**Background**
Plants that build presses, transformers and large machines must move finished units of up to 40 t between halls where no crane reaches. They need a radio-controlled pallet transporter: a low battery truck with two forks that runs under a standing steel load table, lifts it and carries it away. The operator walks beside it. One table is supplied with each truck.

**Goals**
- Payload 40,000 kg, its centre up to 200 mm from the table's middle lengthwise.
- Table surface for loads of 3.4 × 1.8 m, no higher than 700 mm when carried, with its feet at least 50 mm off the floor.
- At least 25 m/min loaded on the level, and slopes of 1.5%.
- Full lift within 30 s.
- 3 km loaded on one charge.
- Swept turning radius of the truck at most 5.0 m.
- Without power, the load can be lowered and the truck towed.

**Constraints**
- 12 trucks a year; works cost up to €120,000 each, table included.
- Passages 2.3 m wide. Body no higher than 1.3 m, so the operator sees over it; fittings on top may reach 1.75 m.
- Concrete floors with steps of up to 15 mm; short yard crossings in rain.
- 48 V traction supply, recharged overnight from a 230 V, 16 A socket.
- Covers removed for service weigh at most 25 kg per person lifting.
- EN ISO 3691-1 and EN 1175.
- The maker is a mid-sized builder of special vehicles with its own fabrication, machining, paint and assembly halls. Its suppliers offer castings, mouldings, forgings, gears, heat treatment, sheet and profile work, hydraulics, drives and electronics.

## Design

### What 40 t does to a low truck
Truck and table will weigh about 5.4 t, so 45.4 t rolls. At 2% rolling resistance and a 1.5% slope the pull is 45,400 × 9.81 × 0.035 = 15.6 kN. The table adds about 1 t, so each fork lifts 20.5 t, or 201 kN.

The drive axle stands at x 550 and the fork wheels are centred on x 4,380. With the table's middle at 3,775, the fork wheels carry 84% of the load. With the load 200 mm further back, each fork's wheels carry about 19.2 t, the truck's own share included.

### Four choices that set the layout

| Question | Chosen | Rejected, and why |
|---|---|---|
| What rises? | A beam inside each fixed fork | The whole fork: it would need a sliding joint to the cabin that also takes the side forces of turning |
| Wheels per fork | Four, 310 × 170, on a rocking bogie | Two: 9.6 t each, against a 6.3 t tyre rating |
| Fork wheel size | 310 mm | 400 mm: 90 mm more height puts the table at 705 mm, over the limit |
| Drive | One steered axle in the cabin | Driven fork wheels: a second motor and gear, against the cost aim |

On dry concrete one axle has the grip. With the load fully back, about 7.1 t stands on it, so 15.6 kN needs a friction of 0.22, where polyurethane gives about 0.5. Wet concrete gives less, so grip in rain is still open.

Steering through ±90° lets the truck turn about the middle of its bogies. The nose corner then sweeps √(4,380² + 380²) = 4.40 m.

### A drive that hangs through its own steering ring
The traction motor stands on the steering axis and passes through the slewing ring. Standing on the drive plate it would sit 133 mm higher, and take that height from the loop of leads above it.

- **Traction:** 10 kW at 3,580 rpm gives 26.7 N m. Through 150:1 and losses that is 3,600 N m at the wheels, or 18 kN on a 0.2 m radius; peak is 30 kN. Speed is 30 m/min.
- **Turning on the spot:** bogie scrub asks 2 × 23 kN m / 3.83 m = 12 kN, about 15 kN with rolling. The scrub couple is an estimate to be tested.
- **Steering:** with the load forward, 111 kN on wheels 200 wide scrubs at 0.7 × 111 × 0.2 / 4 = 3.9 kN m. The drive gives 4.0 rated and 6.0 peak. The 102:17 gear pair leaves 667 N m for a 1,000 N m reducer.
- **Uneven floor:** the axle rocks 3° on two 70 mm pins, which allows 20 mm between its wheels. The bogies rock 5°, or 37 mm between axles.

### Lifting both ends without binding
The front end of each beam is pinned to a head on two 50 mm columns, pushed by an upright cylinder. This end holds the beam lengthwise. A second guided head at the rear would bind when the beam pitches or the chassis flexes, so the rear rests on two rollers. A lying cylinder raises them through levers and 200 mm arms.

| Per fork, load 200 mm to the worse side | Needed | At 135 bar | At 165 bar |
|---|---|---|---|
| Front cylinder, bore 90 | 82 kN + 3 for the beam | 86 kN | 105 kN |
| Rear cylinder, bore 140 | 147 × 185/140 = 194 kN + 4 | 208 kN | 254 kN |

The rear figure is taken where the beam first picks up the table, the worst loaded position. Pressure above 135 bar is left for friction. A pump of 10 L/min feeds a four-way flow divider, and the front stroke of 100 takes 23 s. Each cylinder has a load-holding valve.

### The beam between wheels and table
The beam is an open channel: a 15 mm top, two 15 mm webs 235 deep and a flange along each belly. With 20 t at the table's middle, the moment is 196 × 2.03 × 1.067 / 3.10 = 137 kN m. On a section modulus of 777 cm³ that is 176 MPa.

Behind that the webs must rise 95 mm to clear the bogie. A radius of 300 eases the step, and a 40 mm spine stiffens the top. I estimate 280 MPa in the radius and 340 at the welded flange ends. S355, with its yield of 355, would leave 15 MPa there. With the load 200 mm further back, the moment at their rear ends grows from 115 to 121 kN m and the estimate to about 360 MPa, just over that yield. This takes the load as standing on one point; the table's joists spread it, and a load test must show by how much. So the webs and belly flanges are cut from S690 plate, which gives 690 / 360 = 1.9 against yield, for dearer plate and more careful welding. Stronger steel doesn't lengthen the fatigue life of the flange ends, so that has to be worked out.

### Twelve a year: cut, weld, then machine small pieces
No pattern or mould pays back at 24 rockers or 12 hoods a year, so the cost aim rules out castings and mouldings for our own parts.

| Pieces | Material | Process and what it asks |
|---|---|---|
| Chassis, forks | S355, mostly 6–25 mm | Cut plate, welded; pivots reamed in line afterwards |
| Ring seat, lift bases | S355 | Machined loose, since the 5.5 m chassis goes on no mill of ours |
| Beams, arms, levers | S355, 15–40 mm; the beams' webs and belly flanges S690 | Cut and welded; bores finished after welding |
| Rockers | S355 thick plate | Flame-cut, milled round the axle bosses |
| Pins, axles, rollers, pinion | 42CrMo4 | Turned, heat-treated, ground; the pinion also hobbed |
| Roller tracks | Wear steel 450 HB | Cut, screwed on, replaceable |
| Pivot bushes, side guides | Phosphor bronze | Turned |
| Doors | S235, 6 mm | Cut, one bend |
| Hood | Aluminium 5052, 3 mm | Cut, bent, welded |
| Table | S355 box section and plate | Sawn or cut, welded |

The ring seat lies on 2 mm of poured resin, which takes up weld distortion. The lift bases sit on three pads each, so the fork cannot twist them. The hood weighs about 42 kg; the same sheet in steel would be about 100 kg.

Motors, axle gear, reducer, slewing ring, cylinders, wheel bearings, tyres, battery and controllers are bought.

### Power, stop circuit and hoses
A 420 Ah battery feeds a fuse on its pole, an isolator that can be struck from outside, and two contactors in series. Either stop button opens both contactors; brakes close and valves hold. Motor leads loop over the steering axis. Hoses run along the fork floors in acetal clamps, with a flat bar between them and the tyres. The controller weighs the load by cylinder pressure. It blocks travel above 42 t, above 20 t on a bogie, or with the centre more than 300 mm off.

### Assembly and getting back in
Weld, ream and paint the chassis. Pin in the bogies, arms and rear cylinders. Fit the lift bases, front cylinders, heads and beams. Bed the ring seat and raise the drive unit from below. Add hydraulics, controls, battery and hood.

To reach a bogie, lower the beam, take out one screw through its top, draw the head pin through a window in the fork and lift the beam straight off. A hand pump, a brake lever and two tow eyes serve a dead truck, as long as its drive wheels point along the tow.

### Check against the brief

| Target | Verdict |
|---|---|
| 40 t, 200 mm off centre | Static strength of cylinders and beams met by calculation: cylinders hold it, and the beams' flange ends see 360 of 690 MPa; their fatigue life isn't worked out yet, and a beam is to be load-tested. Forks, arms and pins need their own sums before release |
| Load surface 3.4 × 1.8 m | Met: 3.75 × 2.04 m |
| Surface up to 700 mm | Met: 615 |
| Feet 50 mm clear | 70 before beam sag and tyre squash; to be tested |
| 25 m/min; 1.5% slope | Met by calculation: 30 m/min; 15.6 of 18 kN |
| Lift in 30 s | Met by calculation: 23 s |
| 3 km range | 16 kWh usable / 3.3 kWh per km = 4.9 km; to be tested |
| Turning radius 5.0 m | Met: 4.40 m |
| Passage 2.3 m | Met: 2.08 m over the table's feet |
| Body 1.3 m, fittings 1.75 m | Met: 1.18 and 1.56 m |
| 15 mm steps | Missed with a full load: drive and bogies can follow 15 mm, but a sharp edge under one axle of each bogie asks 2 × 94 × 0.475 = 89 kN of pull, against a peak of 30; it needs a ramp, 15 mm / 1.5% = 1 m long. Will the buyer lay one at each such edge? |
| Rain | Not shown: measure the drive tyres' wet grip, and change their tread or compound if it is under 0.22; spray-test hood, vents and grilles |
| 48 V, overnight charge | To be tested: 420 Ah / 50 A = 8.4 h, plus the final phase; 50 A × 56 V = 2.8 kW before losses, within the socket's 3.7 |
| 25 kg per person | Met: 21 kg, two lifting the bare hood; with the nose panel still wired to it, about 55 kg, so three must lift |
| Lowering and towing without power | Lowering provided, to be tested; towing only with the wheels straight, since the steering brake has no hand release in the model: it must get one, and a means to turn the wheels |
| Standards | Not shown: braking and stability tests to EN ISO 3691-1, and the stop circuit's performance level to EN 1175 |
| €120,000 | Not costed; served by one drive, cut plate and no tooling; bought parts and shop hours must be added up before release |

Weak spots, all of them open:
- The fatigue life of the beams' flange ends isn't known: at up to 360 MPa, S690 keeps them from yielding but lasts no longer than S355.
- The seam between rocker and pivot tube has a limited life in tight turns, estimated at 20,000 each way. The vehicle controller counts loaded tight turns, by steering angle and cylinder pressure, and blocks lifting when the rockers are due for exchange, at a number that a fatigue test has to set.
- The tyre rating needs the supplier's confirmation.
- The bogies equalise fore and aft only, so a cross-fall loads one tyre of a pair more. A pair carries up to 9.6 t, so one tyre reaches 6.3 t at a share of 66%.

Next steps:
1. Work out the fatigue life of the flange ends and load-test a beam: holds up release.
2. Test a rocker to failure and set the counter well below its life, since welded seams scatter: holds up release.
3. Get the buyer's answer on ramps, which the model doesn't have: holds up release, since without them the truck fails on the brief's 15 mm steps.
4. Have the supplier confirm 6.3 t per tyre, and work out one tyre's share on the buyer's cross-falls, before the first loaded run.

design.py (build123d, millimetres) builds the pieces and their assembly, and ends with product, the parts list, where each made piece names the folder of its shop programs. Its other words: bodies: what moves as one, the first standing still; joins: how the copies of a body hold; joints: a tree, each at 0 in the pose drawn; stops: copies that meet at the end of a range; loops: pins that close a linkage; couples: gears, screws, belts and cables; followers: pushed along until they touch; rolls: how it runs on the floor; cables: drawn only; order: each copy with the way it comes from, and how far; show: about six seconds of the product at work; along: threaded on before the wire is fixed; beside: lies by the product; yearly: how many are made in a year; spec: the ratings, loads, sizes and flows of such a product; drives: what moves each axis; tools: tool points with their payload; unit: two parts of one bought reducer or screw. Part 1 of 6:

FILE: design.py
"""Radio-controlled pallet transporter for 40 t: a cabin with one steered drive, two forks, and a lifting beam in each fork.

X runs from the nose to the fork tips, Z up from the floor. The beams stand fully raised, with the table and its load on them.
"""

import math
from functools import cache

from build123d import *


# ---- Over all
LENGTH = 5505
ROOF_Z = 1180
FLOOR_GAP = 30
BODY_TOP = 590  # seam between lower body and hood
CABIN_L = 1450
CABIN_HALF = 690
NOSE_HALF = 380
CORNER = CABIN_HALF - NOSE_HALF  # front corners, at 45 degrees
PAYLOAD = 40000
STROKE = 100
SIDES = (-1, 1)  # near, far

# ---- Stock and fits
HEAVY, WEB, MEDIUM, LIGHT, SHEET = 25, 20, 15, 10, 3  # plate thicknesses
WELD_PLAY = 0.4  # in a slot or hole that takes a piece to be welded
RUNNING = 0.06  # off a shaft that turns or slides
TIGHT, PRESSED = 0.04, 0.08  # on a shaft that is pressed in: pucks and caps, pivot bushes
LEAD_IN = 1
SMALL_LEAD_IN = 0.5
REAMING = 0.4  # left in a drilled hole for the reamer
PITCH = {3: 0.5, 5: 0.8, 6: 1, 8: 1.25, 10: 1.5, 12: 1.75, 16: 2, 20: 2.5}  # ISO 261
CLEARANCE = {3: 3.2, 5: 5.5, 6: 6.6, 8: 9, 10: 11, 12: 13.5, 16: 17.5, 20: 22}  # ISO 273
SINK = 2.24  # countersink across, in thread diameters, ISO 10642

# ---- Cabin frame
DECK_UNDER = BODY_TOP - HEAVY  # underside of the drive plate
BULKHEAD_X = 930  # its rear face, where the drive plate ends
REAR_WALL_X = CABIN_L - WEB  # its front face
FRONT_BEAM_X, FRONT_BEAM_H = 180, 125  # a jack goes under it
TOW_EYE, TOW_POINT = 50, (270, 440)  # in each girder, behind the doors
GIRDER_FOOT_X = 420  # ahead of this the girders are cut back, for the way to the wheels
BULKHEAD_WINDOW = (560, 260)
LINE_HOLE, LINE_HOLE_Y, LINE_HOLE_Z = 90, 595, 115  # oil lines and cables into the forks
GREASE_HOLE, GREASE_HOLE_Y = 40, 800  # grease lines to the front guides
EARTH_X, LUG_L, LUG_T, LUG_BARREL = 760, 22, 0.8, 5  # earth screw and cable lug on the bay's floor
BAY_UNIT_X, BAY_BOLTS = 1110, (250, 130)  # power pack and charger
TAB, TAB_RAMP, TAB_Y, TAB_PLAY = (20, 120), (12, 35), 310, 5  # the hood is screwed to the front tabs, and stands clear of the rear ones

# ---- Forks
FORK_OUT = 910
FORK_TOP = 330
FORK_W = 490
FORK_Y = FORK_OUT - FORK_W / 2
FORK_IN = FORK_OUT - FORK_W
FORK_CLEAR = FORK_W - 2 * WEB
FORKS = [side * FORK_Y for side in SIDES]
SHOULDER_X = 1225  # where the shoulder reaches the full width
SHOULDER = FORK_OUT - CABIN_HALF
SHOULDER_END, SHOULDER_ROUND = 1500, 6
BAY_W = CABIN_HALF - LIGHT - FORK_IN - WEB  # between girder and side wall
BAY_Y = FORK_IN + WEB + BAY_W / 2
FORK_END_T = 40
TIP_L, TIP_TAPER = 200, 60  # the outer corners lead the forks into the table
TIP_X, TIP_ANGLE = LENGTH - TIP_L, math.degrees(math.atan2(TIP_TAPER, TIP_L))
FORK_FLOOR_T, DRAIN, DRAIN_XS = 6, 80, (2130, 2800, 3610)
FORK_FLOOR_TOP = FLOOR_GAP + FORK_FLOOR_T
WHEEL_WELL, LEVER_WELL_X, LEVER_WELL_W, WELL_R = (260, 180), 4890, 360, 20  # in the floor
TIE_XS, TIE_H = (2400, 3200, 3990, 4820), 58
PIPE_NOTCH = (24, 36)  # hoses run on the floor along the inner webs
LINE_CLAMP_XS, LINE_CLAMP, LINE_POCKET, LINE_SCREW_Z = range(2150, 3800, 400), (19, 56, 20), (14, 32), 81
GUARD_Y, GUARD = 206.5, (3, 35)  # flat bar: it keeps the hoses off the wheels
ANCHOR_WINDOW_X, ANCHOR_WINDOW, GUN_HOLE = 5416, (76, 90), 30  # in the inner webs: to the rear cylinder's pins
PIN_WINDOW, HUMP_H, HUMP_L = (70, 44), 20, (100, 220)  # in the inner webs: the head pin comes out here with the beam down
GREASE_POINT = (1340, 260)  # feeds the front guides
PUCK_POINT = (3640, 265)  # feeds the side guide
CAP_D, CAP_T, CAP_PCD, CAP_SCREWS = 80, 6, 60, 6
PUCK_D, GREASE_WAY = 40, 6
NIPPLE_THREAD = 8  # M8x1, DIN 71412
DISTRIBUTOR, DISTRIBUTOR_PITCH, DISTRIBUTOR_STUD, TUBE_FITTING = (22, 34, 24), 16, 10, 14  # M10x1; it shares the grease between two guides

# ---- Doors
DOOR_T, DOOR_BEND = 6, 8
DOOR_GAP = 2
HINGE_X, HINGE_Y, HINGE_ZS = 312, 688, (167, 470)
HINGE_L, HINGE_D, HINGE_PIN, HINGE_LIFT, HINGE_RING = 120, 20, 12, 43, 2
HINGE_ROOM = HINGE_D / 2 + 0.1  # from the axis to the plates' edges
WINDOW, WINDOW_Y, WINDOW_Z, WINDOW_R = 235, 160, 328, 10
PANE, PANE_T, PANE_SCREWS, PANE_HOLE, PANE_WASHER = 280, 4, 258, 7, (22, 2)
SLOTS, SLOT_PITCH, SLOT_W, SLOT_H, SLOT_Z = 9, 29, 13, 100, 215
DOOR_SCREW_Z, DOOR_SCREW_OUT = BODY_TOP - HEAVY / 2, 13 * 360  # degrees until the screw is free
DOOR_SWING = 170

# ---- Side fittings
GRILLE_X, GRILLE_Z, GRILLE_W, GRILLE_H, GRILLE_T = 860, 290, 240, 200, 2
GRILLE_FRAME, GRILLE_FRAME_T = 16, 8
GRILLE_SCREWS = (215, 175)
GRILLE_OPENING = (190, 150)
GRILLE_SLOT, GRILLE_GRID, GRILLE_COUNT = (40, 3), (46, 12), (4, 12)
INLET_X, INLET_Z, INLET_W, INLET_H, INLET_T = 512, 420, 205, 170, 6
INLET_BODY = (120, 90, 70)
INLET_SCREWS, INLET_SCREW_Z = 150, 76
FLAP_AXIS = (0, 60, 12)  # on the inlet
FLAP_SWING = 150
ISOLATOR_X, ISOLATOR_Z, ISOLATOR_FLANGE, ISOLATOR_SCREWS = 975, 500, (114, 114, 6), (94, 94)  # in the far wall
ISOLATOR_BODY, ISOLATOR_STUDS = (76, 76, 60), 44

# ---- Hood
HOOD_X = 25  # it stands behind the doors
HOOD_BEND = 8
BEVEL = 18  # of the roof's edge
ROOF_BEND = 10
HOOD_H = ROOF_Z - BEVEL - BODY_TOP
GRIP_XS, GRIP_Z, GRIP = (470, 1265), 675, (126, 56)
GRIP_CUT, GRIP_DEEP = (112, 42), 25
VENT_ALONG, VENT_Z, VENT = 150, 1012, 142  # along the corner panel, from its rear edge
VENT_CUT, LOUVRES = 122, 9
PANEL_HALF, PANEL_TOP = 255, 1130
PANEL_GAP = 2
PANEL_SCREW_Y, PANEL_SCREW_Z = 220, 1112
PANEL_STOP = (560, 60, MEDIUM)
STRAP_Y, STRAP_Z, STRAP = 225, 665, (220, 30, 6)
STRAP_SCREW = TAB_Y - STRAP_Y  # each way from the strap's middle
BEZEL_Z, BEZEL, BEZEL_T = 870, (224, 465), 12
RECESS = (170, 410)
BEZEL_SCREWS = (200, 340)
BOX_HALF, BOX_DEEP, BOX_FLANGE = 80, 60, 35
BUTTON_HOLE = 22.3  # IEC 60947-5-1
CONTROLS = {"stop": (0, 105), "key": (-35, 10), "reset": (35, 10), "display": (0, -100)}  # in the recess
HATCH_X, HATCH, HATCH_R = 592, (715, 690), 30
KNOB_GRID, KNOB_D, KNOB_H = (615, 600), 63, 16
HATCH_OPENING, GASKET, HATCH_SPACER = (545, 530), (10, 6), (21, 4)  # the spacers limit the gasket's squeeze to a third
HATCH_Z, KNOB_STUD = ROOF_Z + HATCH_SPACER[1], 20
BAIL_X, BAIL_W, BAIL_T, BAIL_H, BAIL_BEND = 1400, 40, 6, 168, 8
BAIL_FOOT, BAIL_TOP, BAIL_END, BAIL_SCREW = 257, 128, 315, 295  # from the middle
MAST_X, MAST_W, MAST_T = 62, 28, 10
MAST_JOINT_Z, LOZENGE, MAST_GUSSET = 1372, (66, 130), (22, 34)
SHELF_Z, SHELF_X, SHELF, MAST_PLATE = 1442, 114, (148, 100), 8
MAST_BASE, MAST_BASE_X, MAST_SCREW_X, MAST_SCREWS = (70, 90), 82, 98, 56
BEACON_LEAD_X = 170
BEACON_X, BEACON_D, BEACON_BASE, BEACON_H = 140, 95, 35, 106
HORN_X, HORN = 124, (72, 60, 42)
SHELF_SCREWS, HORN_EAR = 76, (16, 3)  # beacon and horn are each screwed from below
AERIAL_X, AERIAL_Z, AERIAL_ARM, AERIAL_H = 118, 1250, (64, 30), 80
NUT_PILOT = 10.5  # hole for a weld nut M8, DIN 929
ROOF_PAD = (40, 40, 25)
GROMMET_X, GROMMET_HOLE = 150, 24
MAST_LEADS = {"aerial": (-4, 4), "horn": (-1, -5), "beacon": (5, 2)}  # through the grommet

# ---- Steering
STEER_X = 550
STEER_RANGE, STEER_STOP = 90, 96
MODULE, RING_TEETH, PINION_TEETH, PRESSURE_ANGLE, BACKLASH = 6, 102, 17, 20, 0.3
ROOT_FILLET = 0.5 * MODULE
STEER_RATIO = 150
PINION_ANGLE = 135  # round the steering axis
GEAR_CENTRES = MODULE * (RING_TEETH + PINION_TEETH) / 2
PINION_X = STEER_X + GEAR_CENTRES * math.cos(math.radians(PINION_ANGLE))
PINION_Y = GEAR_CENTRES * math.sin(math.radians(PINION_ANGLE))
RING_H, RING_STEP, RING_BORE, RING_RACE, RING_BALL = 48, 8, 440, 516, 20
RING_BOLTS, INNER_PCD, OUTER_PCD = 24, 475, 557
SEAT_D, SEAT_H, SEAT_SPIGOT, SPIGOT_PLAY = 520, 10, 10, 0.15  # both seats of the ring are faced flat to 0.15
BED_T, SEAT_DOWEL = 2, (16, 35)  # the fixed seat lies on poured resin, which takes up the chassis' weld distortion
RING_UNDER = DECK_UNDER - BED_T - SEAT_H - RING_H - RING_STEP
HOLD_DOWN_PCD = 415  # screws hold seat and turntable while they are faced
MOTOR_WELL = 390  # in the drive plate and the ring's seat
TURNTABLE_D, TURNTABLE_T, TURNTABLE_SPIGOT, TURNTABLE_HOLE, LUG_REACH, LUG_W = 590, 30, 5, 320, 360, 60
TOOTHED_BORE = RING_RACE + 2
TURNTABLE_UNDER = RING_UNDER - TURNTABLE_T
STOP_BAR, STOP_R = 40, 340
LIMIT_THREAD, LIMIT_L = 18, 100  # M18x1 inductive switch
PINION_W, PINION_BORE = 70, 45
PINION_TOP = RING_UNDER + RING_H
PINION_KEY, PINION_KEY_SHAFT, PINION_KEY_HUB = (63, 14, 9), 5.5, 3.8  # DIN 6885
END_PLATE_D, END_PLATE_T = 60, 8
REDUCER_PILOT, REDUCER_FLANGE, REDUCER_FLANGE_T, REDUCER_PCD, REDUCER_BOLTS = 90, 190, 16, 162, 4
REDUCER_D, REDUCER_H, STEER_MOTOR_D, STEER_MOTOR_H, STEER_BRAKE_H, ENCODER_D, ENCODER_H = 135, 170, 138, 200, 50, 58, 40
STEER_FLANGE, STEER_FLANGE_T, STEER_PCD, STEER_SHAFT, STEER_SHAFT_L, STEER_PILOT = 140, 12, 165, 19, 40, 110
STEER_KEY, STEER_KEY_SHAFT, STEER_KEY_HUB = (28, 6, 6), 3.5, 2.8  # DIN 6885
STEER_TERMINAL = (84, 0, 180)

# ---- Traction
DRIVE_RATIO = 150
DRIVE_WHEEL_D, DRIVE_WHEEL_W, DRIVE_WHEEL_Y, DRIVE_RIM_D = 400, 200, 195, 330
AXLE_Z = DRIVE_WHEEL_D / 2
HUB_FACE, HUB_FLANGE, HUB_PILOT, HUB_SHAFT, WHEEL_PCD, WHEEL_BOLTS = 175, 200, 100, 90, 155, 8
GEAR_HALF, GEAR_BARREL, GEAR_TOWER = 88, 300, 230
PENDULUM_Z, PENDULUM_ROCK, PENDULUM_GAP = 350, 3, 10  # the axle rocks under the turntable, so that both wheels keep their load
GEAR_BOSS_X, GEAR_BOSS_D = 170, 130
CHEEK_X, CHEEK_T, CHEEK_W = 175, 50, 140  # its inner face, from the steering axis
MOTOR_Z = TURNTABLE_UNDER - PENDULUM_GAP
GEAR_REACH = (TURNTABLE_UNDER - PENDULUM_Z - (MOTOR_Z - PENDULUM_Z) * math.cos(math.radians(PENDULUM_ROCK))) / math.sin(math.radians(PENDULUM_ROCK))  # its flange meets the turntable
MOTOR_D, MOTOR_H, MOTOR_AIR_GAP, MOTOR_SHAFT = 240, 360, 140, 30
MOTOR_FLANGE, MOTOR_FLANGE_T, MOTOR_PCD, MOTOR_SPIGOT = 300, 15, 265, (230, 4)  # IEC 60072, FF265
MOTOR_BEARING = (62, 16)  # 6206
MOTOR_TERMINAL, MOTOR_TERMINAL_PITCH = (-147, 0, 340), 34
MOTOR_KEY, MOTOR_KEY_SHAFT, MOTOR_KEY_HUB, MOTOR_KEY_ZS = (25, 8, 7), 4, 3.3, (-25, MOTOR_H + 26)  # DIN 6885
BRAKE_FLANGE_T, BRAKE_THREAD = 11, 22
BRAKE_Z = MOTOR_Z + MOTOR_H + BRAKE_FLANGE_T
BRAKE_D, BRAKE_L, BRAKE_PCD, BRAKE_HOLE, BRAKE_SLEEVE = 165, 66.3, 145, 8.4, 13
BRAKE_DISC, BRAKE_PLATE, BRAKE_GAP, BRAKE_HUB, BRAKE_HUB_L = 11, 10, 0.3, 48, 30
BRAKE_SWITCH, BRAKE_SWITCH_ANGLE = (16, 28, 24), 150  # round the motor's axis
ENCODER_PLATE = 3

# ---- Lifting beams
BEAM_TOP = 450
BEAM_UNDER = BEAM_TOP - MEDIUM
BEAM_W = FORK_CLEAR - 10
BEAM_CLEAR = BEAM_W - 2 * MEDIUM
HEAD_X0, HEAD_X1, HEAD_UNDER, HEAD_CHAMFER, HEAD_CORNER = 1505, 1685, 370, 3, 4
BEAM_X0, BEAM_X1 = HEAD_X1 + 5, LENGTH - FORK_END_T - 10
BEAM_NOSE_X, BEAM_NOSE_Z = 1840, 365
BEAM_WEB_END, BEAM_TIP_W = 5230, 300  # from there the top narrows, clear of the fork's tapered tip
BELLY_X, BELLY_Z = 2600, 200
BELLY_STEP, BELLY_R = (4320, 295), 300  # where the belly has risen to clear the bogie's tube
BEAM_BELLY = [(BEAM_NOSE_X, 260), (BELLY_X, BELLY_Z), (4160, BELLY_Z), BELLY_STEP, (4905, BELLY_STEP[1]), (4935, 375), (BEAM_WEB_END, 375)]  # clears bogie and arm when down
FLANGE, FLANGE_TAPER = (1350, 50), 100  # along the belly, inside each web
BEAM_WINDOW_X, BEAM_WINDOW = 3480, (270, 64)
RIB_XS, RIB_H = (1900, 2600, 3300, 3800), 90
GATE_X, SLOT_END_X, SLOT_PLAY = 4785, 4862, 3  # the roller pin enters its slot through a gate, under which it stands with the beam down
TRACK_X, TRACK_Y, TRACK, TRACK_SCREWS = 4810, 164, (170, 64), 130
TRACK_CHAMFER = 5  # clears the beam's long seam
KEEL_X, KEEL_Y, KEEL, KEEL_T, KEEL_TAPER = 5020, 90, (740, 47), 40, 100  # they carry the tail where the webs are slotted
SPINE_X, SPINE_H, SPINE_LOW, SPINE_STEP, SPINE_TAPER = RIB_XS[-1] + MEDIUM / 2, 108, 75, (4720, 4765), 220  # between the wheels, where the webs are cut up

# ---- Front lift
LIFT_X = 1745
YOKE_T, TONGUE_END = 60, 1800
YOKE_WINDOW = (110, 170)
ROD_SCREW, ROD_SCREW_ROOM, ROD_THREAD = 16, 32, 36
HEAD_PIN_Z = HEAD_UNDER + YOKE_T / 2
HEAD_PIN_D, HEAD_BUSH_D, HEAD_GREASE = 35, 39, 11
TONGUE_W, TONGUE_CHAMFER = BEAM_CLEAR - 6, 8  # clears the beam's long seams, fillets of 11
BASE_T, BASE_END, BASE_GAP, BASE_PLAY = 40, 1860, 15, 2  # the gap is for the pads' beads
BASE_PAD, PAD_SCREW_OUT, PAD_SCREW_PITCH, REBATE_R = (180, 60, WEB), 38, 60, 25
BASE_DRAINS = [(x, side * y) for x, y in ((-170, 50), (85, 125)) for side in SIDES]  # from the cylinder; screws in them hold the base on the mill
SPOT_DEEP, SLEEVE_SPOT, FRONT_SPOT, PILOT_D, PILOT_L = 8, 124, 194, 70, 8  # guides and cylinder are seated and centred in one set-up
BASE_TOP = FLOOR_GAP + BASE_T - SPOT_DEEP  # of those seats
COLUMN_X, COLUMN_Y, COLUMN_D, COLUMN_L, COLUMN_SEAT = 1575, 150, 50, 205, 40
SLEEVE_D, SLEEVE_FLANGE, SLEEVE_PCD, SLEEVE_BORE, SLEEVE_SEAT = 75, 120, 98, 52, 100
SLEEVE_H = HEAD_UNDER - STROKE - BASE_TOP - 5  # the piston bottoms with the head still clear of it
SWITCH_THREAD, SWITCH_ZS, SWITCH_GAP, SLEEVE_GREASE_Z = 12, (26, 95), 2, 153  # M12x1 switches see the column: down, up
SWITCH_FLAT = (20, 2)  # under their lock nuts
BUSH_D, BUSH_L = 55, 40  # wrapped bush 50 x 55 x 40
FRONT_VALVE_X, FRONT_VALVE = -65, (44, 60, 110)  # load-holding valve
FRONT_BORE, FRONT_ROD, FRONT_TUBE, FRONT_H, FRONT_FLANGE, FRONT_BOLTS, FRONT_PISTON = 90, 50, 110, 200, 140, 104, 40
WORKING_BAR, SECTION_BAR, RELIEF_BAR, PUMP_FLOW = 135, 165, 165, 10  # at each cylinder, rated and at most; at the pump; litres a minute

# ---- Pivots of arms and bogies
PIVOT_D, PIVOT_OVER = 70, 28
PIVOT_TUBE_D, PIVOT_TUBE_END, PIVOT_TUBE_NECK, PIVOT_TUBE_L = 110, 96, 18, FORK_CLEAR - 10
PIVOT_TUBE_BORE, PIVOT_TUBE_SEAT = PIVOT_D + 2, 70  # the wall stays thick between the bushes' seats
PIVOT_BUSH_D, PIVOT_BUSH_L, PIVOT_FLANGE_T = 80, 60, 4
PIVOT_NIPPLE, PIVOT_GREASE, PIVOT_GREASE_D = 10, 90, 5  # M10x1; down the pin to a cross hole
FLUSH_NIPPLE_L = 6
KEEPER, KEEPER_BITE, KEEPER_SCREWS, KEEPER_SLOT, KEEPER_PLAY = (120, 40), 10, 84, 11, 0.2
KEEPER_RISE = PIVOT_D / 2 - KEEPER_BITE + KEEPER[1] / 2

# ---- Rear lift
ARM_X, ARM_Z, ARM_L, LEVER_L, LEVER_ANGLE = 4980, 215, 200, 140, 125
ARM_BOSS, ARM_TIP, LEVER_TIP = 148, 84, 90
ARM_Y, LEVER_Y = 139.5, 43.5  # middles of the plates, from the fork's middle
PIN_D, ROLLER_D, ROLLER_GAP = 50, 100, 0.5
CIRCLIP_GROOVE, CIRCLIP_SLOT, CIRCLIP_T = 47, 2.15, 2  # DIN 471
ROLLER_Y = ARM_Y + HEAVY / 2 + ROLLER_GAP + BUSH_L / 2
ROLLER_GRIP = 2 * ROLLER_Y + BUSH_L + 2 * ROLLER_GAP
EYE_GRIP = 2 * LEVER_Y + HEAVY
PIN_KEEPER, PIN_KEEPER_BITE, PIN_KEEPER_SCREWS = (84, 25), 6, 60
PIN_KEEPER_RISE = PIN_D / 2 - PIN_KEEPER_BITE + PIN_KEEPER[1] / 2
ROLLER_Z = BEAM_UNDER - HEAVY - ROLLER_D / 2
ANCHOR_X, ANCHOR_Z, ANCHOR_FOOT = 5410, 185, 200
REAR_BORE, REAR_ROD, REAR_TUBE, REAR_STROKE, REAR_CLOSED, REAR_PISTON = 140, 70, 160, 80, 390.5, 60  # the piston is the lift's stop at both ends
EYE_D, EYE_W, EYE_NECK, REAR_BASE, REAR_GLAND = 90, 60, 75, 25, 50
REAR_VALVE_AT, REAR_VALVE = (150, 95), (90, 50, 70)  # load-holding valve on the barrel

# ---- Bogies
BOGIE_X, BOGIE_Z, BOGIE_HALF, BOGIE_ROCK = 4380, 140, 215, 5
WHEEL_D, WHEEL_W, WHEEL_CORE = 310, 170, 200
WHEEL_Z = WHEEL_D / 2
ROCKER_T, ROCKER_H, TAIL_L, TAIL_H = 50, 160, 320, 30
ROCKER_BEVEL = 20  # on both sides of the tube's hole, for a double-bevel seam
BOSS_D, BOSS_L, BOSS_FILLET = 150, 90, 4  # round each axle; they reach into the hubs
ROCKER_HOLES = (200, 40)  # screws in them hold it on the mill
BOGIE_STOP, BOGIE_STOP_JAW = (75, 180), 25
BOGIE_STOP_X = TIE_XS[2] + WEB / 2  # its back
GUARD_L = TIP_X - BOGIE_STOP_X
WHEEL_IN = ROCKER_T / 2 + 5  # inner face of a wheel
AXLE_D, AXLE_FIT, AXLE_COLLAR, AXLE_COLLAR_T = 100, 0.1, 120, 8  # H7/t6
AXLE_PITCH, AXLE_NUT, AXLE_NUT_FACE, AXLE_NUT_SLOT = 2, (130, 18), 120, (10, 4)  # DIN 981 KM20, M100x2
GROOVE_Z, GROOVE_R, GROOVE_D = AXLE_PITCH - BOSS_L / 2, 6, 97  # the thread runs out in a round groove, a pitch beyond the nut
SEAL_LAND, AXLE_SHOULDER, AXLE_FILLET = 95, 80, 2  # the fillet lies inside the cones' corners of 2.5
BEARING_BORE, BEARING_D, BEARING_T, BEARING_CONE_W, BEARING_CUP_W = 80, 140, 28.25, 26, 22  # 30216
BEARING_ROLLER, BEARING_ROLLERS, BEARING_RACE, BEARING_LEAN, BEARING_APEX, BEARING_REACH = 14.1, 21, 15.996, 14.195, -202.961, 224.28
INNER_CUP, OUTER_CUP, HUB_BORE = AXLE_SHOULDER + BEARING_T, 140, 126  # backs of the cups, from the rocker's middle
HUB_RECESS, SEAL_AT = 160, 65  # the hub is hollowed over boss and nut, as far as the seal
AXLE_END = OUTER_CUP + BEARING_T
CUP_SEAT, TYRE_GRIP = BEARING_D - 0.03, 0.2  # N7; on the press-on band
SEAL_W, WASHER_D, WASHER_T, HUB_CAP_T = 12, 96, 12, 8
SHIM_BORE, SHIM_T = 63, 1  # a pack of DIN 988 rings sets the bearings' end play

# ---- Battery, hydraulics and controls
BATTERY_X, BATTERY = 1190, (430, 830, 627)
BATTERY_Z = FLOOR_GAP + LIGHT
BATTERY_TOP = BATTERY_Z + BATTERY[2]
BATTERY_POLE, POLE_THREAD, POLE_FUSE = (-150, 345, 25), 15, (40, 40, 30)  # from the middle of its top
BATTERY_EYE, BATTERY_EYE_Y = 25, 280  # for the hoist's hooks
BATTERY_STOP, BATTERY_PLAY = (200, 40, WEB), 3
CLAMP_W, CLAMP_T, CLAMP_SCREWS, CLAMP_ACCESS, CLAMP_LIP, CLAMP_TOE, CLAMP_UPRIGHT = 110, 6, 60, 25, 380, 417, 470
CLAMP_PAD, PAD_SQUEEZE = (90, 34, 10), 2
VALVE_X, DIVIDER_X, HYDRAULIC_Y = 470, 720, 565
VALVE_BOLTS, DIVIDER_BOLTS, DIVIDER_PITCH, FOOT_T = (130, 70), (220, 70), 44, 10
VALVE, VALVE_COIL, VALVE_COIL_Z, DIVIDER, DIVIDER_SENSORS, FITTING = (100, 90, 110), 60, 50, (90, 100), (130, 20, 30), 20
VALVE_PORTS = {"pump": (-32, 26), "tank": (0, 26), "lift": (32, 26), "far rods": (32, -26), "near rods": (-32, -26)}
PACK_D, PACK_TANK, PACK_BLOCK, PACK_PORT, PACK_MOTOR = 180, 360, 70, 72, (130, 260)
PACK_POLE, PACK_SPIGOT, PACK_PCD = (25, 15), (80, 12), 150
CHARGER = (200, 150, 380)
RACK_X, RACK_W, RACK_H, RACK_T, RACK_FOOT, RACK_SCREW_X, RACK_SCREW_YS = 866, 1000, 500, 6, 60, 905, (-420, -140, 140, 420)
UNIT_FLANGE = 6
UNITS = {  # y, z, width, height, depth
    "second contactor": (-455, 750, 80, 150, 80), "main contactor": (-355, 750, 80, 150, 80), "traction": (-165, 750, 275, 200, 85),
    "branch fuse": (5, 750, 44, 140, 45), "steering": (130, 750, 180, 140, 70), "converter": (310, 750, 160, 110, 50), "pump contactor": (445, 750, 70, 130, 70),
    "fuse box": (-455, 980, 80, 150, 60), "vehicle": (-310, 980, 200, 140, 45), "battery socket": (-135, 960, 130, 130, 75), "safety": (-15, 980, 90, 150, 85),
    "hood socket": (120, 960, 160, 130, 70), "radio": (285, 980, 150, 140, 60)}
CONTACTOR_TERMINALS = {"in": (-20, 42), "out": (20, -42), "coil": (24, 8), "mirror": (-24, -40), "link mirror": (4, -12)}
TERMINALS = {  # y, z from the unit's middle
    "fuse box": {"in": (0, 40), "out": (-20, -20), "charger": (10, -42), "tap": (24, 0)},
    "branch fuse": {"in": (0, 35), "out": (0, -35)},
    "main contactor": CONTACTOR_TERMINALS,
    "second contactor": CONTACTOR_TERMINALS,
    "traction": {"plus": (-110, 42), "minus": (-15, -50), "return": (-110, -66), "link plus": (110, 42), "link minus": (110, -62), "u": (10, 60), "v": (33, 60), "w": (56, 60),
                 "encoder": (-60, 66), "brake": (-40, 66), "bus": (-92, 10), "enable": (80, 66), "key": (100, 2), "link bus": (70, -12), "link enable": (85, -26)},
    "steering": {"plus": (-66, 14), "minus": (-66, -40), "link plus": (70, 8), "link minus": (70, -40), "motor": (0, 38), "encoder": (72, 38), "brake": (34, 38),
                 "bus": (-44, -2), "enable": (-28, -18), "key": (44, -6), "link key": (-10, 10), "near limit": (-12, -38), "far limit": (12, -38), "return": (44, -24)},
    "converter": {"plus": (-62, 22), "link plus": (-62, 0), "minus": (-62, -22), "vehicle": (-30, 22), "safety": (-10, 22), "radio": (20, 22)},
    "pump contactor": {"in": (-16, 8), "out": (16, -28), "coil": (-4, 32)},
    "battery socket": {"minus": (-45, -20), "plus": (50, -20)},
    "hood socket": {"stop": (-66, 20), "reset": (-66, 0), "display": (-48, -30), "feed": (-30, -12), "keyed": (6, -28), "aerial": (64, 28), "horn": (46, 10), "beacon": (28, -8)},
    "vehicle": {name: (24 * k - 84, z) for z, row in ((28, ("charger", "near down", "near up", "near stroke", "far stroke", "far up", "far down")),
                                                     (-28, ("display", "load centre", "pressure", "bus", "supply", "outputs", "radio", "safety"))) for k, name in enumerate(row)},
    "safety": {"stop": (30, 0), "radio": (30, 42), "board": (10, 26), "supply": (30, -42), "enable": (-30, -42), "main coil": (-10, -42), "second coil": (10, -42),
               "mirror": (0, -20), "state": (-30, 6), "reset": (30, -20), "brake": (-12, 42)},
    "radio": {"aerial": (-56, 8), "stop": (-56, 42), "supply": (45, -38), "bus": (-30, -38)}}
PLUGS, PLUG_Z, PLUG_DEEP = {"battery socket": (84, 60, 44), "hood socket": (110, 60, 40)}, 36, 25  # they pull up through the hatch
UNIT_EDGE, TERMINAL_H = 10, 10  # screws from a unit's edges; terminals above its housing
CONTROL_DEEP = 45
BOARD_Y, BOARD_Z, BOARD, BOARD_T, BOARD_HOLES, STANDOFF = 425, 980, (110, 70), 1.6, (100, 60), 10
BOARD_PLUGS = {"supply": (-32, 26), "control": (9, 26), "pump": (-36, -26), "lift": (-18, -26), "lower": (0, -26), "beacon": (18, -26), "horn": (36, -26)}

# ---- The table and its load
TABLE_X, TABLE_L, TABLE_W = 3775, 3770, 2060
TABLE_TUBE = (80, 160, 6)  # EN 10219
TABLE_PLATE = 5
TABLE_TOP = BEAM_TOP + TABLE_TUBE[1] + TABLE_PLATE
TABLE_SIDE_Y = (TABLE_W - TABLE_TUBE[0]) / 2
LEG_X, LEG_L, POST_W = 1080, 1040, 100  # legs, each way from the table's middle
FOOT_Z, FOOT_OVER, LEG_RECESS, LEG_PANEL = 70, 10, 25, 8
POST_H = BEAM_TOP - FOOT_Z - HEAVY
BLOCK_X, BLOCK, BLOCK_PITCH, BLOCK_CHAMFER = 3775, (1500, 2040, 610), 1515, 45
POCKET_Y, POCKET = 735, (290, 170)
SILL_X, SILL, BATTEN = 3520, (3700, 100, 60), (1300, 100, 70)
BATTEN_Y = 925
STACK = [(column, row) for row in range(3) for column in (-1, 0, 1)] + [(0, 3)]
TRANSMITTER_AT, TRANSMITTER = (-560, -520), (250, 140, 110)

UP = (Align.CENTER, Align.CENTER, Align.MIN)
DOWN = (Align.CENTER, Align.CENTER, Align.MAX)


# ---- Places

def facing(x, y, z, normal):
    """A place on an upright face: its Z points along the normal, its Y up."""
    return Plane(origin=(x, y, z), x_dir=Vector(0, 0, 1).cross(Vector(normal)), z_dir=normal).location


def lengthwise(x, y, z):
    return facing(x, y, z, (0, -1, 0))


def crosswise(x, y, z):
    return facing(x, y, z, (-1, 0, 0))


def on_corner(side, along, z):
    """On a front corner panel, so far from its rear edge."""
    run = along / math.sqrt(2)
    return facing(CORNER - run, side * (CABIN_HALF - run), z, (-1, side, 0))


def datum(x, y):
    """A plane for sketching in the truck's stations, with the piece's origin at (x, y)."""
    return Plane(origin=(-x, -y, 0))


def circle_of(pcd, count, start=0):
    return [(pcd / 2 * math.cos(math.radians(start + 360 * k / count)), pcd / 2 * math.sin(math.radians(start + 360 * k / count))) for k in range(count)]


def corners_of(size):
    return [(a * size[0] / 2, b * size[1] / 2) for a in SIDES for b in SIDES]


def pair_of(pitch):
    return [(side * pitch / 2, 0) for side in SIDES]


def spread(places, points, z=0):
    """The points of a pattern, at each of the places."""
    return [place * Pos(x, y, z) for place in places for x, y in points]


def unit_screws(name):
    """Two screws for a narrow unit, four for a wide one."""
    _, _, width, height, _ = UNITS[name]
    across, high = width - 2 * UNIT_EDGE, height - 2 * UNIT_EDGE
    return corners_of((across, high)) if width > 100 else [(0, side * high / 2) for side in SIDES]


def arm_angle(drop):
    """The rear arm's direction from +X toward +Z, with the beam so far below its top."""
    return 180 - math.degrees(math.asin((ROLLER_Z - drop - ARM_Z) / ARM_L))


def lever_eye(drop):
    turn = math.radians(arm_angle(drop) + LEVER_ANGLE)
    return ARM_X + LEVER_L * math.cos(turn), ARM_Z + LEVER_L * math.sin(turn)


def cylinder_length(drop):
    return math.dist(lever_eye(drop), (ANCHOR_X, ANCHOR_Z))


ROLLER_X = ARM_X + ARM_L * math.cos(math.radians(arm_angle(0)))
EYE_X, EYE_Z = lever_eye(0)
REAR_TRAVEL = cylinder_length(0) - cylinder_length(STROKE)
CYLINDER_TILT = math.degrees(math.atan2(ANCHOR_Z - EYE_Z, ANCHOR_X - EYE_X))
PIVOTS = [(BOGIE_X, BOGIE_Z), (ARM_X, ARM_Z)]
AXLE_XS = [BOGIE_X + side * BOGIE_HALF for side in SIDES]
ROCKER_AXLES = [(x - BOGIE_X, WHEEL_Z - BOGIE_Z) for x in AXLE_XS]
PAD_PLACES = [Pos(CABIN_L - LIFT_X, 0) * Rot(0, 0, -90),  # from the front cylinder; each has its back to a wall, and its Y points away from it
              *[Pos(BASE_END - BASE_PAD[0] / 2 - LIFT_X, side * FORK_CLEAR / 2) * Rot(0, 0, 90 + 90 * side) for side in SIDES]]
PAD_SCREWS = [(k * PAD_SCREW_PITCH, PAD_SCREW_OUT) for k in (-1, 0, 1)]
SEAT_DOWELS = circle_of(INNER_PCD, 2, 180 / RING_BOLTS)
ROOF_SCREWS = [(HATCH_X + x, y) for x, y in corners_of(KNOB_GRID)] + [(BAIL_X, side * BAIL_SCREW) for side in SIDES] + [(MAST_SCREW_X, side * MAST_SCREWS / 2) for side in SIDES]
LIMIT_POINTS = [(STEER_X + STOP_R * math.cos(math.radians(STEER_STOP)), side * STOP_R * math.sin(math.radians(STEER_STOP))) for side in SIDES]
MOTOR_KEY_PLACES = [facing(0, MOTOR_SHAFT / 2 - MOTOR_KEY_SHAFT, z, (0, 1, 0)) * Rot(0, 0, 90) for z in MOTOR_KEY_ZS]
PINION_KEY_PLACE = facing(PINION_BORE / 2 - PINION_KEY_SHAFT, 0, PINION_TOP - PINION_W / 2 - BODY_TOP, (1, 0, 0)) * Rot(0, 0, 90)
STEER_KEY_PLACE = facing(STEER_SHAFT / 2 - STEER_KEY_SHAFT, 0, -STEER_SHAFT_L / 2, (1, 0, 0)) * Rot(0, 0, 90)
POST_XS = [TABLE_X + a * LEG_X + b * (LEG_L - POST_W) / 2 for a in SIDES for b in SIDES]


# ---- Features that several pieces share

def rims(builder, d, *heights):
    """The round edges of that diameter at those heights."""
    return [edge for edge in builder.edges().filter_by(GeomType.CIRCLE)
            if abs(2 * edge.radius - d) < 0.01 and any(abs(edge.arc_center.Z - z) < 0.01 for z in heights)]


def drilled(d, depth):
    """A blind hole down from z = 0, which ends in the drill's point."""
    with BuildPart() as hole:
        with BuildSketch(Plane.XZ):
            Polygon((0, 0), (0, -depth - d / 2 / math.tan(math.radians(59))), (d / 2, -depth), (d / 2, 0), align=None)
        revolve(axis=Axis.Z)
    return hole.part


def tapped(size, depth):
    """A blind thread down from z = 0, drilled three pitches deeper."""
    with BuildPart() as hole:
        Cylinder(size / 2, depth, align=DOWN)
        add(drilled(size - PITCH[size], depth + 3 * PITCH[size]))
    return hole.part


def grease_way(cross, reach, thread=10):
    """Down from a nipple's thread at z = 0 to a cross hole, which runs out toward -X."""
    with BuildPart() as way:
        Cylinder(PIVOT_NIPPLE / 2, thread, align=DOWN)
        add(drilled(PIVOT_NIPPLE - 1, cross + 3))
        with Locations(crosswise(0, 0, -cross)):
            Cylinder(PIVOT_GREASE_D / 2, reach, align=UP)
    return way.part


def folded(line, thickness, radius):
    """The section of a bent sheet: one face follows the line, the metal lies to its left."""
    points = [Vector(*point) for point in line]
    lefts = [Vector(0, 0, 1).cross(b - a).normalized() for a, b in zip(points, points[1:])]
    mitres = [lefts[0], *((a + b) / (1 + a.dot(b)) for a, b in zip(lefts, lefts[1:])), lefts[-1]]
    others = [point + mitre * thickness for point, mitre in zip(points, mitres)]
    with BuildSketch() as section:
        Polygon(*points, *reversed(others), align=None)
        for k in range(1, len(points) - 1):
            outer, inner = (points[k], others[k]) if lefts[k - 1].cross(lefts[k]).Z > 0 else (others[k], points[k])
            fillet(section.vertices().sort_by_distance(inner)[0], radius)
            fillet(section.vertices().sort_by_distance(outer)[0], radius + thickness)
    return section.sketch


def link_outline(root_d, tip_d, length):
    """Two rounds and their tangents, along +X."""
    lean = math.asin((root_d - tip_d) / 2 / length)
    x, y = math.sin(lean) / 2, math.cos(lean) / 2
    with BuildSketch() as outline:
        Circle(root_d / 2)
        with Locations((length, 0)):
            Circle(tip_d / 2)
        Polygon((root_d * x, -root_d * y), (length + tip_d * x, -tip_d * y), (length + tip_d * x, tip_d * y), (root_d * x, root_d * y), align=None)
    return outline.sketch


def gear_outline(teeth, phase):
    """Involute teeth; phase 0 puts a tooth on +X, 0.5 a gap."""
    pitch = MODULE * teeth / 2
    base, root, tip = pitch * math.cos(math.radians(PRESSURE_ANGLE)), pitch - 1.25 * MODULE, pitch + MODULE

    def involute(r):
        angle = math.acos(min(base / r, 1))
        return math.tan(angle) - angle

    def flank(tooth, side, r):
        half = (math.pi * MODULE - BACKLASH) / (4 * pitch) + involute(pitch) - involute(r)
        turn = 2 * math.pi * (tooth + phase) / teeth + side * half
        return r * math.cos(turn), r * math.sin(turn)

    start = max(base, root)
    radii = [start + (tip - start) * share for share in ((0, 0.1, 0.3, 0.6, 1) if base > root else (0, 0.5, 1))]
    curve = Spline if base > root else ThreePointArc
    with BuildSketch() as outline:
        with BuildLine():
            for k in range(teeth):
                for side in SIDES:
                    curve(*[flank(k, side, r) for r in radii])
                    if base > root:
                        Line(flank(k, side, root), flank(k, side, base))
                RadiusArc(flank(k, -1, tip), flank(k, 1, tip), -tip)
                RadiusArc(flank(k, 1, root), flank(k + 1, -1, root), -root)
        make_face()
    return outline.sketch


# ---- Chassis: one weldment. Upright plates are drawn flat, about their middle plane.

def make_inner_web():
    """The cabin's girder and the fork's inner web in one plate; a hump makes good what the head pin's window takes."""
    hump = [(HUMP_L[1] / 2, FORK_TOP), (HUMP_L[0] / 2, FORK_TOP + HUMP_H)]
    with BuildPart() as web:
        with BuildSketch(datum(CABIN_L, FLOOR_GAP)):
            Polygon((FRONT_BEAM_X, DECK_UNDER), (FRONT_BEAM_X, DECK_UNDER - FRONT_BEAM_H), (GIRDER_FOOT_X, FLOOR_GAP), (LENGTH, FLOOR_GAP), (LENGTH, FORK_TOP),
                    *[(LIFT_X + x, z) for x, z in hump], *[(LIFT_X - x, z) for x, z in reversed(hump)], (REAR_WALL_X, FORK_TOP), (REAR_WALL_X, DECK_UNDER), align=None)
            with Locations((LIFT_X, HEAD_PIN_Z - STROKE)):
                SlotOverall(*PIN_WINDOW, mode=Mode.SUBTRACT)
            with Locations(*PIVOTS):
                Circle(PIVOT_D / 2, mode=Mode.SUBTRACT)
                with Locations(*[(x, KEEPER_RISE) for x, _ in pair_of(KEEPER_SCREWS)]):
                    Circle(10 / 2, mode=Mode.SUBTRACT)
            with Locations(PUCK_POINT):
                Circle(PUCK_D / 2, mode=Mode.SUBTRACT)
                with Locations(*circle_of(CAP_PCD, CAP_SCREWS)):
                    Circle(5 / 2, mode=Mode.SUBTRACT)
            with Locations(*[(x, LINE_SCREW_Z) for x in LINE_CLAMP_XS]):
                Circle(CLEARANCE[6] / 2, mode=Mode.SUBTRACT)
            with Locations(TOW_POINT):
                Circle(TOW_EYE / 2, mode=Mode.SUBTRACT)
            with Locations(lever_eye(STROKE)):
                Circle(GUN_HOLE / 2, mode=Mode.SUBTRACT)
            with Locations((ANCHOR_WINDOW_X, ANCHOR_Z)):
                RectangleRounded(*ANCHOR_WINDOW, LIGHT, mode=Mode.SUBTRACT)
        extrude(amount=WEB / 2, both=True)
        with Locations(*[Location((BATTERY_X + x - CABIN_L, DECK_UNDER - FLOOR_GAP, 0), (-90, 0, 0)) for x, _ in pair_of(CLAMP_SCREWS)]):
            add(tapped(10, 22), mode=Mode.SUBTRACT)
    return web.part


def make_outer_web():
    with BuildPart() as web:
        with BuildSketch(datum(SHOULDER_X, FLOOR_GAP)):
            with Locations((SHOULDER_X, FLOOR_GAP)):
                Rectangle(TIP_X - SHOULDER_X, FORK_TOP - FLOOR_GAP, align=Align.MIN)
            with Locations(*PIVOTS):
                Circle(PIVOT_D / 2, mode=Mode.SUBTRACT)
            with Locations(PUCK_POINT):
                Circle(PUCK_D / 2, mode=Mode.SUBTRACT)
            with Locations(GREASE_POINT):
                Circle(DISTRIBUTOR_STUD / 2, mode=Mode.SUBTRACT)
            with Locations(PUCK_POINT, GREASE_POINT):
                with Locations(*circle_of(CAP_PCD, CAP_SCREWS)):
                    Circle(5 / 2, mode=Mode.SUBTRACT)
        extrude(amount=WEB / 2, both=True)
    return web.part


def make_rear_wall():
    """The crosshead: it is slotted over both girders, and its ears reach the outer webs."""
    with BuildPart() as wall:
        with BuildSketch(datum(0, FLOOR_GAP)):
            with Locations((0, FLOOR_GAP)):
                Rectangle(2 * CABIN_HALF, BODY_TOP - FLOOR_GAP, align=(Align.CENTER, Align.MIN))
                Rectangle(2 * (FORK_OUT - WEB), FORK_TOP - LIGHT - FLOOR_GAP, align=(Align.CENTER, Align.MIN))
            with Locations(*[(side * (FORK_IN + WEB / 2), FLOOR_GAP) for side in SIDES]):
                Rectangle(WEB + WELD_PLAY, FORK_TOP - FLOOR_GAP, align=(Align.CENTER, Align.MIN), mode=Mode.SUBTRACT)
            with Locations(*[(side * LINE_HOLE_Y, LINE_HOLE_Z) for side in SIDES]):
                Circle(LINE_HOLE / 2, mode=Mode.SUBTRACT)
            with Locations(*[(side * GREASE_HOLE_Y, GREASE_POINT[1]) for side in SIDES]):
                Circle(GREASE_HOLE / 2, mode=Mode.SUBTRACT)
        extrude(amount=WEB / 2, both=True)
    return wall.part


def make_bulkhead():
    with BuildPart() as bulkhead:
        with BuildSketch():
            Rectangle(2 * FORK_IN, DECK_UNDER - FLOOR_GAP)
            RectangleRounded(*BULKHEAD_WINDOW, 60, mode=Mode.SUBTRACT)
        extrude(amount=MEDIUM / 2, both=True)
    return bulkhead.part


def make_front_beam():
    with BuildPart() as beam:
        Box(2 * FORK_IN, FRONT_BEAM_H, WEB)
    return beam.part


def make_drive_plate():
    """The slewing ring's seat is bolted under it; steering gear, valves and controls stand on it. Origin on the steering axis."""
    half = CABIN_HALF - LIGHT
    cut = NOSE_HALF - (DOOR_T + 2 * DOOR_GAP) * math.sqrt(2)  # y - x along the corners, clear of the doors
    with BuildPart() as plate:
        with BuildSketch(datum(STEER_X, 0)):
            edge = [(DOOR_T, cut - DOOR_BEND), (DOOR_T + DOOR_BEND, cut + DOOR_T + DOOR_BEND), (HINGE_X - HINGE_D, cut + HINGE_X - HINGE_D),
                    (HINGE_X + HINGE_D, cut + HINGE_X - HINGE_D), (HINGE_X + HINGE_D, half), (BULKHEAD_X, half)]
            Polygon(*[(x, -y) for x, y in edge], *reversed(edge), align=None)
            with Locations((STEER_X, 0)):
                Circle(MOTOR_WELL / 2, mode=Mode.SUBTRACT)
                with Locations(*circle_of(INNER_PCD, RING_BOLTS)):
                    Circle(CLEARANCE[16] / 2, mode=Mode.SUBTRACT)
                with Locations(*SEAT_DOWELS):
                    Circle(SEAT_DOWEL[0] / 2, mode=Mode.SUBTRACT)
            with Locations((PINION_X, PINION_Y)):
                Circle(REDUCER_PILOT / 2, mode=Mode.SUBTRACT)
                with Locations(*circle_of(REDUCER_PCD, REDUCER_BOLTS, PINION_ANGLE)):
                    Circle(12 / 2, mode=Mode.SUBTRACT)
            with Locations(*LIMIT_POINTS):
                Circle((LIMIT_THREAD + 1) / 2, mode=Mode.SUBTRACT)
            with Locations(*[(RACK_SCREW_X, y) for y in RACK_SCREW_YS], *[(VALVE_X + x, HYDRAULIC_Y + y) for x, y in corners_of(VALVE_BOLTS)],
                           *[(DIVIDER_X + x, HYDRAULIC_Y + y) for x, y in corners_of(DIVIDER_BOLTS)]):
                Circle(8 / 2, mode=Mode.SUBTRACT)
        extrude(amount=HEAVY)
        with Locations(crosswise(DOOR_T - STEER_X, 0, HEAVY / 2)):
            add(tapped(10, 24), mode=Mode.SUBTRACT)  # door screw
    return plate.part


def make_ring_seat():
    """Its back, z = 0, lies on the resin bed under the drive plate; two dowels place it, the ring's bolts clamp it, and its spigot centres the fixed ring."""
    with BuildPart() as seat:
        Cylinder(SEAT_D / 2, SEAT_H, align=UP)
        Cylinder((RING_BORE - SPIGOT_PLAY) / 2, SEAT_H + SEAT_SPIGOT, align=UP)
        chamfer(rims(seat, RING_BORE - SPIGOT_PLAY, SEAT_H + SEAT_SPIGOT), LEAD_IN)
        Hole(MOTOR_WELL / 2)
        with Locations(*circle_of(INNER_PCD, RING_BOLTS)):
            Hole(CLEARANCE[16] / 2)
        with Locations(*[(x, -y) for x, y in SEAT_DOWELS]):
            Hole(SEAT_DOWEL[0] / 2)
        with Locations(*circle_of(HOLD_DOWN_PCD, 4, 45)):
            Hole(CLEARANCE[6] / 2)
    return seat.part


def make_ring_bed():
    """Resin, poured between the painted chassis and the levelled seat, round waxed plugs in the bolt holes."""
    with BuildPart() as bed:
        with BuildSketch():
            Circle(SEAT_D / 2)
            Circle(MOTOR_WELL / 2, mode=Mode.SUBTRACT)
            with Locations(*circle_of(INNER_PCD, RING_BOLTS)):
                Circle(CLEARANCE[16] / 2, mode=Mode.SUBTRACT)
            with Locations(*SEAT_DOWELS):
                Circle(SEAT_DOWEL[0] / 2, mode=Mode.SUBTRACT)
        extrude(amount=BED_T)
    return bed.part

def side_wall():
    with BuildPart() as wall:
        with BuildSketch(datum(REAR_WALL_X, FLOOR_GAP)):
            with Locations((REAR_WALL_X, FLOOR_GAP)):
                Rectangle(REAR_WALL_X - HINGE_X - HINGE_ROOM, BODY_TOP - FLOOR_GAP, align=(Align.MAX, Align.MIN))
            with Locations((GRILLE_X, GRILLE_Z)):
                RectangleRounded(*GRILLE_OPENING, 10, mode=Mode.SUBTRACT)
                with Locations(*corners_of(GRILLE_SCREWS)):
                    Circle(6 / 2, mode=Mode.SUBTRACT)
        extrude(amount=LIGHT / 2, both=True)
    return wall.part


def make_far_side_wall():
    """With the opening for the isolator."""
    with BuildPart() as wall:
        add(side_wall())
        with BuildSketch(datum(REAR_WALL_X - ISOLATOR_X, FLOOR_GAP - ISOLATOR_Z)):
            RectangleRounded(ISOLATOR_BODY[0] + 1, ISOLATOR_BODY[1] + 1, 10)
            with Locations(*corners_of(ISOLATOR_SCREWS)):
                Circle(6 / 2)
        extrude(amount=LIGHT, both=True, mode=Mode.SUBTRACT)
    return wall.part


def make_near_side_wall():
    """With the opening for the charging inlet."""
    with BuildPart() as wall:
        add(side_wall())
        with BuildSketch(datum(REAR_WALL_X - INLET_X, FLOOR_GAP - INLET_Z)):
            RectangleRounded(INLET_BODY[0] + 1, INLET_BODY[1] + 1, 5)
            with Locations(*[(x, INLET_SCREW_Z) for x, _ in pair_of(INLET_SCREWS)]):
                Circle(6 / 2)
        extrude(amount=LIGHT, both=True, mode=Mode.SUBTRACT)
    return wall.part


def make_battery_floor():
    with BuildPart() as floor:
        with BuildSketch():
            Rectangle(REAR_WALL_X - BULKHEAD_X, 2 * FORK_IN)
            with Locations(*corners_of((BATTERY[0] / 2, BATTERY[1] / 2))):
                Circle(20, mode=Mode.SUBTRACT)  # drains
        extrude(amount=LIGHT)
    return floor.part


def make_battery_stop():
    """No bead lies on the side toward the tray."""
    with BuildPart() as stop:
        Box(*BATTERY_STOP, align=(Align.CENTER, Align.MIN, Align.MIN))
    return stop.part


def make_bay_floor():
    with BuildPart() as floor:
        with BuildSketch(datum(BAY_UNIT_X, 0)):
            with Locations((REAR_WALL_X, 0)):
                Rectangle(REAR_WALL_X - GIRDER_FOOT_X, BAY_W, align=(Align.MAX, Align.CENTER))
            with Locations(*[(BAY_UNIT_X + x, y) for x, y in corners_of(BAY_BOLTS)]):
                Circle(8 / 2, mode=Mode.SUBTRACT)
            with Locations((EARTH_X, 0)):
                Circle(6 / 2, mode=Mode.SUBTRACT)
        extrude(amount=LIGHT)
    return floor.part


def make_shoulder():
    """Flat bar, mitred to the cabin's side and to the outer web; its outer face lies on y = 0."""
    half = SHOULDER / math.sqrt(2)
    with BuildPart() as shoulder:
        with BuildSketch():
            Polygon((-half, 0), (half, 0), (half - WEB, WEB), (WEB - half, WEB), align=None)
        extrude(amount=(FORK_TOP - FLOOR_GAP) / 2, both=True)
        fillet(shoulder.edges().filter_by(Axis.X).group_by(Axis.Z)[-1].sort_by(Axis.Y)[0], SHOULDER_ROUND)
    return shoulder.part


def make_shoulder_top():
    slant = WEB * math.sqrt(2)
    with BuildPart() as top:
        with BuildSketch(datum(CABIN_L, CABIN_HALF)):
            Polygon((SHOULDER_X - SHOULDER + slant, CABIN_HALF), (CABIN_L, CABIN_HALF), (CABIN_L, FORK_IN + WEB), (SHOULDER_END, FORK_IN + WEB),
                    (SHOULDER_END, FORK_OUT - WEB), (SHOULDER_X, FORK_OUT - WEB), (SHOULDER_X, FORK_OUT - slant), align=None)
        extrude(amount=LIGHT / 2, both=True)
    return top.part


def make_base_pad():
    """Its edge on y = 0 is welded to a wall of the fork; the screws come from below."""
    with BuildPart() as pad:
        Box(*BASE_PAD, align=(Align.CENTER, Align.MIN, Align.MIN))
        with Locations(*[Pos(x, y) * Rot(180, 0, 0) for x, y in PAD_SCREWS]):
            CounterSinkHole(CLEARANCE[12] / 2, SINK * 12 / 2, counter_sink_angle=90)
    return pad.part


def lift_base_plate():
    guides = [(COLUMN_X - LIFT_X, side * COLUMN_Y) for side in SIDES]
    with BuildPart() as plate:
        with BuildSketch():
            with Locations((CABIN_L + BASE_GAP - LIFT_X, 0)):
                Rectangle(BASE_END - BASE_PLAY - CABIN_L - BASE_GAP, FORK_CLEAR - 2 * BASE_GAP, align=(Align.MIN, Align.CENTER))
            with Locations((0, 0), *guides):
                Circle(PILOT_D / 2, mode=Mode.SUBTRACT)
            with Locations(*corners_of((FRONT_BOLTS, FRONT_BOLTS)), *spread(PAD_PLACES, PAD_SCREWS)):
                Circle(12 / 2, mode=Mode.SUBTRACT)
            with Locations(*BASE_DRAINS):
                Circle(CLEARANCE[6] / 2, mode=Mode.SUBTRACT)
            with Locations(*guides):
                with Locations(*circle_of(SLEEVE_PCD, 4, 45)):
                    Circle(10 / 2, mode=Mode.SUBTRACT)
        extrude(amount=BASE_T)
    return plate.part


def make_lift_base():
    """Origin under the cylinder. It is machined as a loose piece, and shimmed level on three pads, which cannot twist it."""
    reach = BASE_PAD[1] + BASE_PLAY
    with BuildPart() as base:
        add(lift_base_plate())
        with BuildSketch():
            with Locations(PAD_PLACES[0]):
                Rectangle(FORK_CLEAR, 2 * reach)
            with Locations(*PAD_PLACES[1:]):
                RectangleRounded(BASE_PAD[0] + 2 * REBATE_R, 2 * reach, REBATE_R)
        extrude(amount=BASE_PAD[2], mode=Mode.SUBTRACT)
        with BuildSketch(Plane.XY.offset(BASE_T)):
            Circle(FRONT_SPOT / 2)
            with Locations(*[(COLUMN_X - LIFT_X, side * COLUMN_Y) for side in SIDES]):
                Circle(SLEEVE_SPOT / 2)
        extrude(amount=-SPOT_DEEP, mode=Mode.SUBTRACT)
        chamfer(rims(base, PILOT_D, BASE_T - SPOT_DEEP), LEAD_IN)
    return base.part


def make_fork_floor():
    """Joins the webs from the lift base to the tip, under the bogie too, and takes the sideways load of a turn."""
    with BuildPart() as floor:
        with BuildSketch(datum(BASE_END, 0)):
            with Locations((BASE_END, 0)):
                Rectangle(TIP_X - BASE_END, FORK_CLEAR, align=(Align.MIN, Align.CENTER))
            with Locations(*[(x, 0) for x in DRAIN_XS]):
                Circle(DRAIN / 2, mode=Mode.SUBTRACT)
            with Locations(*[(x, side * (WHEEL_IN + WHEEL_W / 2)) for x in AXLE_XS for side in SIDES]):
                RectangleRounded(*WHEEL_WELL, WELL_R, mode=Mode.SUBTRACT)
            with Locations((TIP_X, 0)):
                RectangleRounded(2 * (TIP_X - LEVER_WELL_X), LEVER_WELL_W, 3 * WELL_R, mode=Mode.SUBTRACT)
        extrude(amount=FORK_FLOOR_T)
    return floor.part


def make_line_guard():
    """Stitch-welded on edge to the floor."""
    with BuildPart() as guard:
        Box(GUARD_L, *GUARD)
    return guard.part


def make_fork_tie():
    """Its notched end meets the inner web."""
    with BuildPart() as tie:
        with BuildSketch() as outline:
            Rectangle(FORK_CLEAR, TIE_H, align=(Align.CENTER, Align.MIN))
            with Locations((-FORK_CLEAR / 2, 0)):
                Rectangle(*PIPE_NOTCH, align=Align.MIN, mode=Mode.SUBTRACT)
            chamfer(outline.vertices().sort_by_distance((FORK_CLEAR / 2, 0, 0))[0], LIGHT)  # clears the floor's seam
        extrude(amount=WEB / 2, both=True)
    return tie.part


def make_bogie_stop():
    """It stands on the floor between the front wheels, with its back to a fork tie; the rocker's tail plays between its jaws."""
    rock = math.radians(BOGIE_ROCK)
    with BuildPart() as stop:
        with BuildSketch():
            Rectangle(*BOGIE_STOP, align=Align.MIN)
            with Locations((BOGIE_STOP[0], BOGIE_Z - FORK_FLOOR_TOP)):
                RectangleRounded(2 * BOGIE_STOP_JAW, 2 * TAIL_L * math.sin(rock) + TAIL_H * math.cos(rock), 5, mode=Mode.SUBTRACT)
        extrude(amount=WEB / 2, both=True)
    return stop.part


def make_fork_end():
    """Flat bar along X from the inner web; its front face lies on y = 0, and its outer end follows the tip's taper."""
    slope = TIP_TAPER / TIP_L
    width = FORK_W - WEB - TIP_TAPER
    with BuildPart() as end:
        with BuildSketch():
            Polygon((0, 0), (width + FORK_END_T * slope, 0), (width, FORK_END_T), (0, FORK_END_T), align=None)
        extrude(amount=(FORK_TOP - FLOOR_GAP) / 2, both=True)
    return end.part


def make_tip_cheek():
    """Flat bar, set at a slant between the outer web and the fork end; its outer face lies on y = 0."""
    turn = math.radians(TIP_ANGLE)
    length, lean = (TIP_L - FORK_END_T) / math.cos(turn), FORK_END_T * math.tan(turn)
    with BuildPart() as cheek:
        with BuildSketch():
            Polygon((0, 0), (length, 0), (length + lean, FORK_END_T), (lean, FORK_END_T), align=None)
        extrude(amount=(FORK_TOP - FLOOR_GAP) / 2, both=True)
    return cheek.part


def make_anchor_lug():
    """Takes the rear cylinder's pin; origin on the pin."""
    reach = LENGTH - FORK_END_T - ANCHOR_X
    with BuildPart() as lug:
        with BuildSketch():
            Circle(LEVER_TIP / 2)
            Polygon((0, -LEVER_TIP / 2), (reach, -ANCHOR_FOOT / 2), (reach, ANCHOR_FOOT / 2), (0, LEVER_TIP / 2), align=None)
            Circle(PIN_D / 2, mode=Mode.SUBTRACT)
            with Locations(*[(PIN_KEEPER_RISE, side * PIN_KEEPER_SCREWS / 2) for side in SIDES]):
                Circle(8 / 2, mode=Mode.SUBTRACT)
        extrude(amount=HEAVY / 2, both=True)
        chamfer(rims(lug, PIN_D, HEAVY / 2), LEAD_IN)
    return lug.part


def make_steering_stop():
    with BuildPart() as stop:
        Box(STOP_BAR, STOP_BAR, DECK_UNDER - TURNTABLE_UNDER, align=UP)
    return stop.part
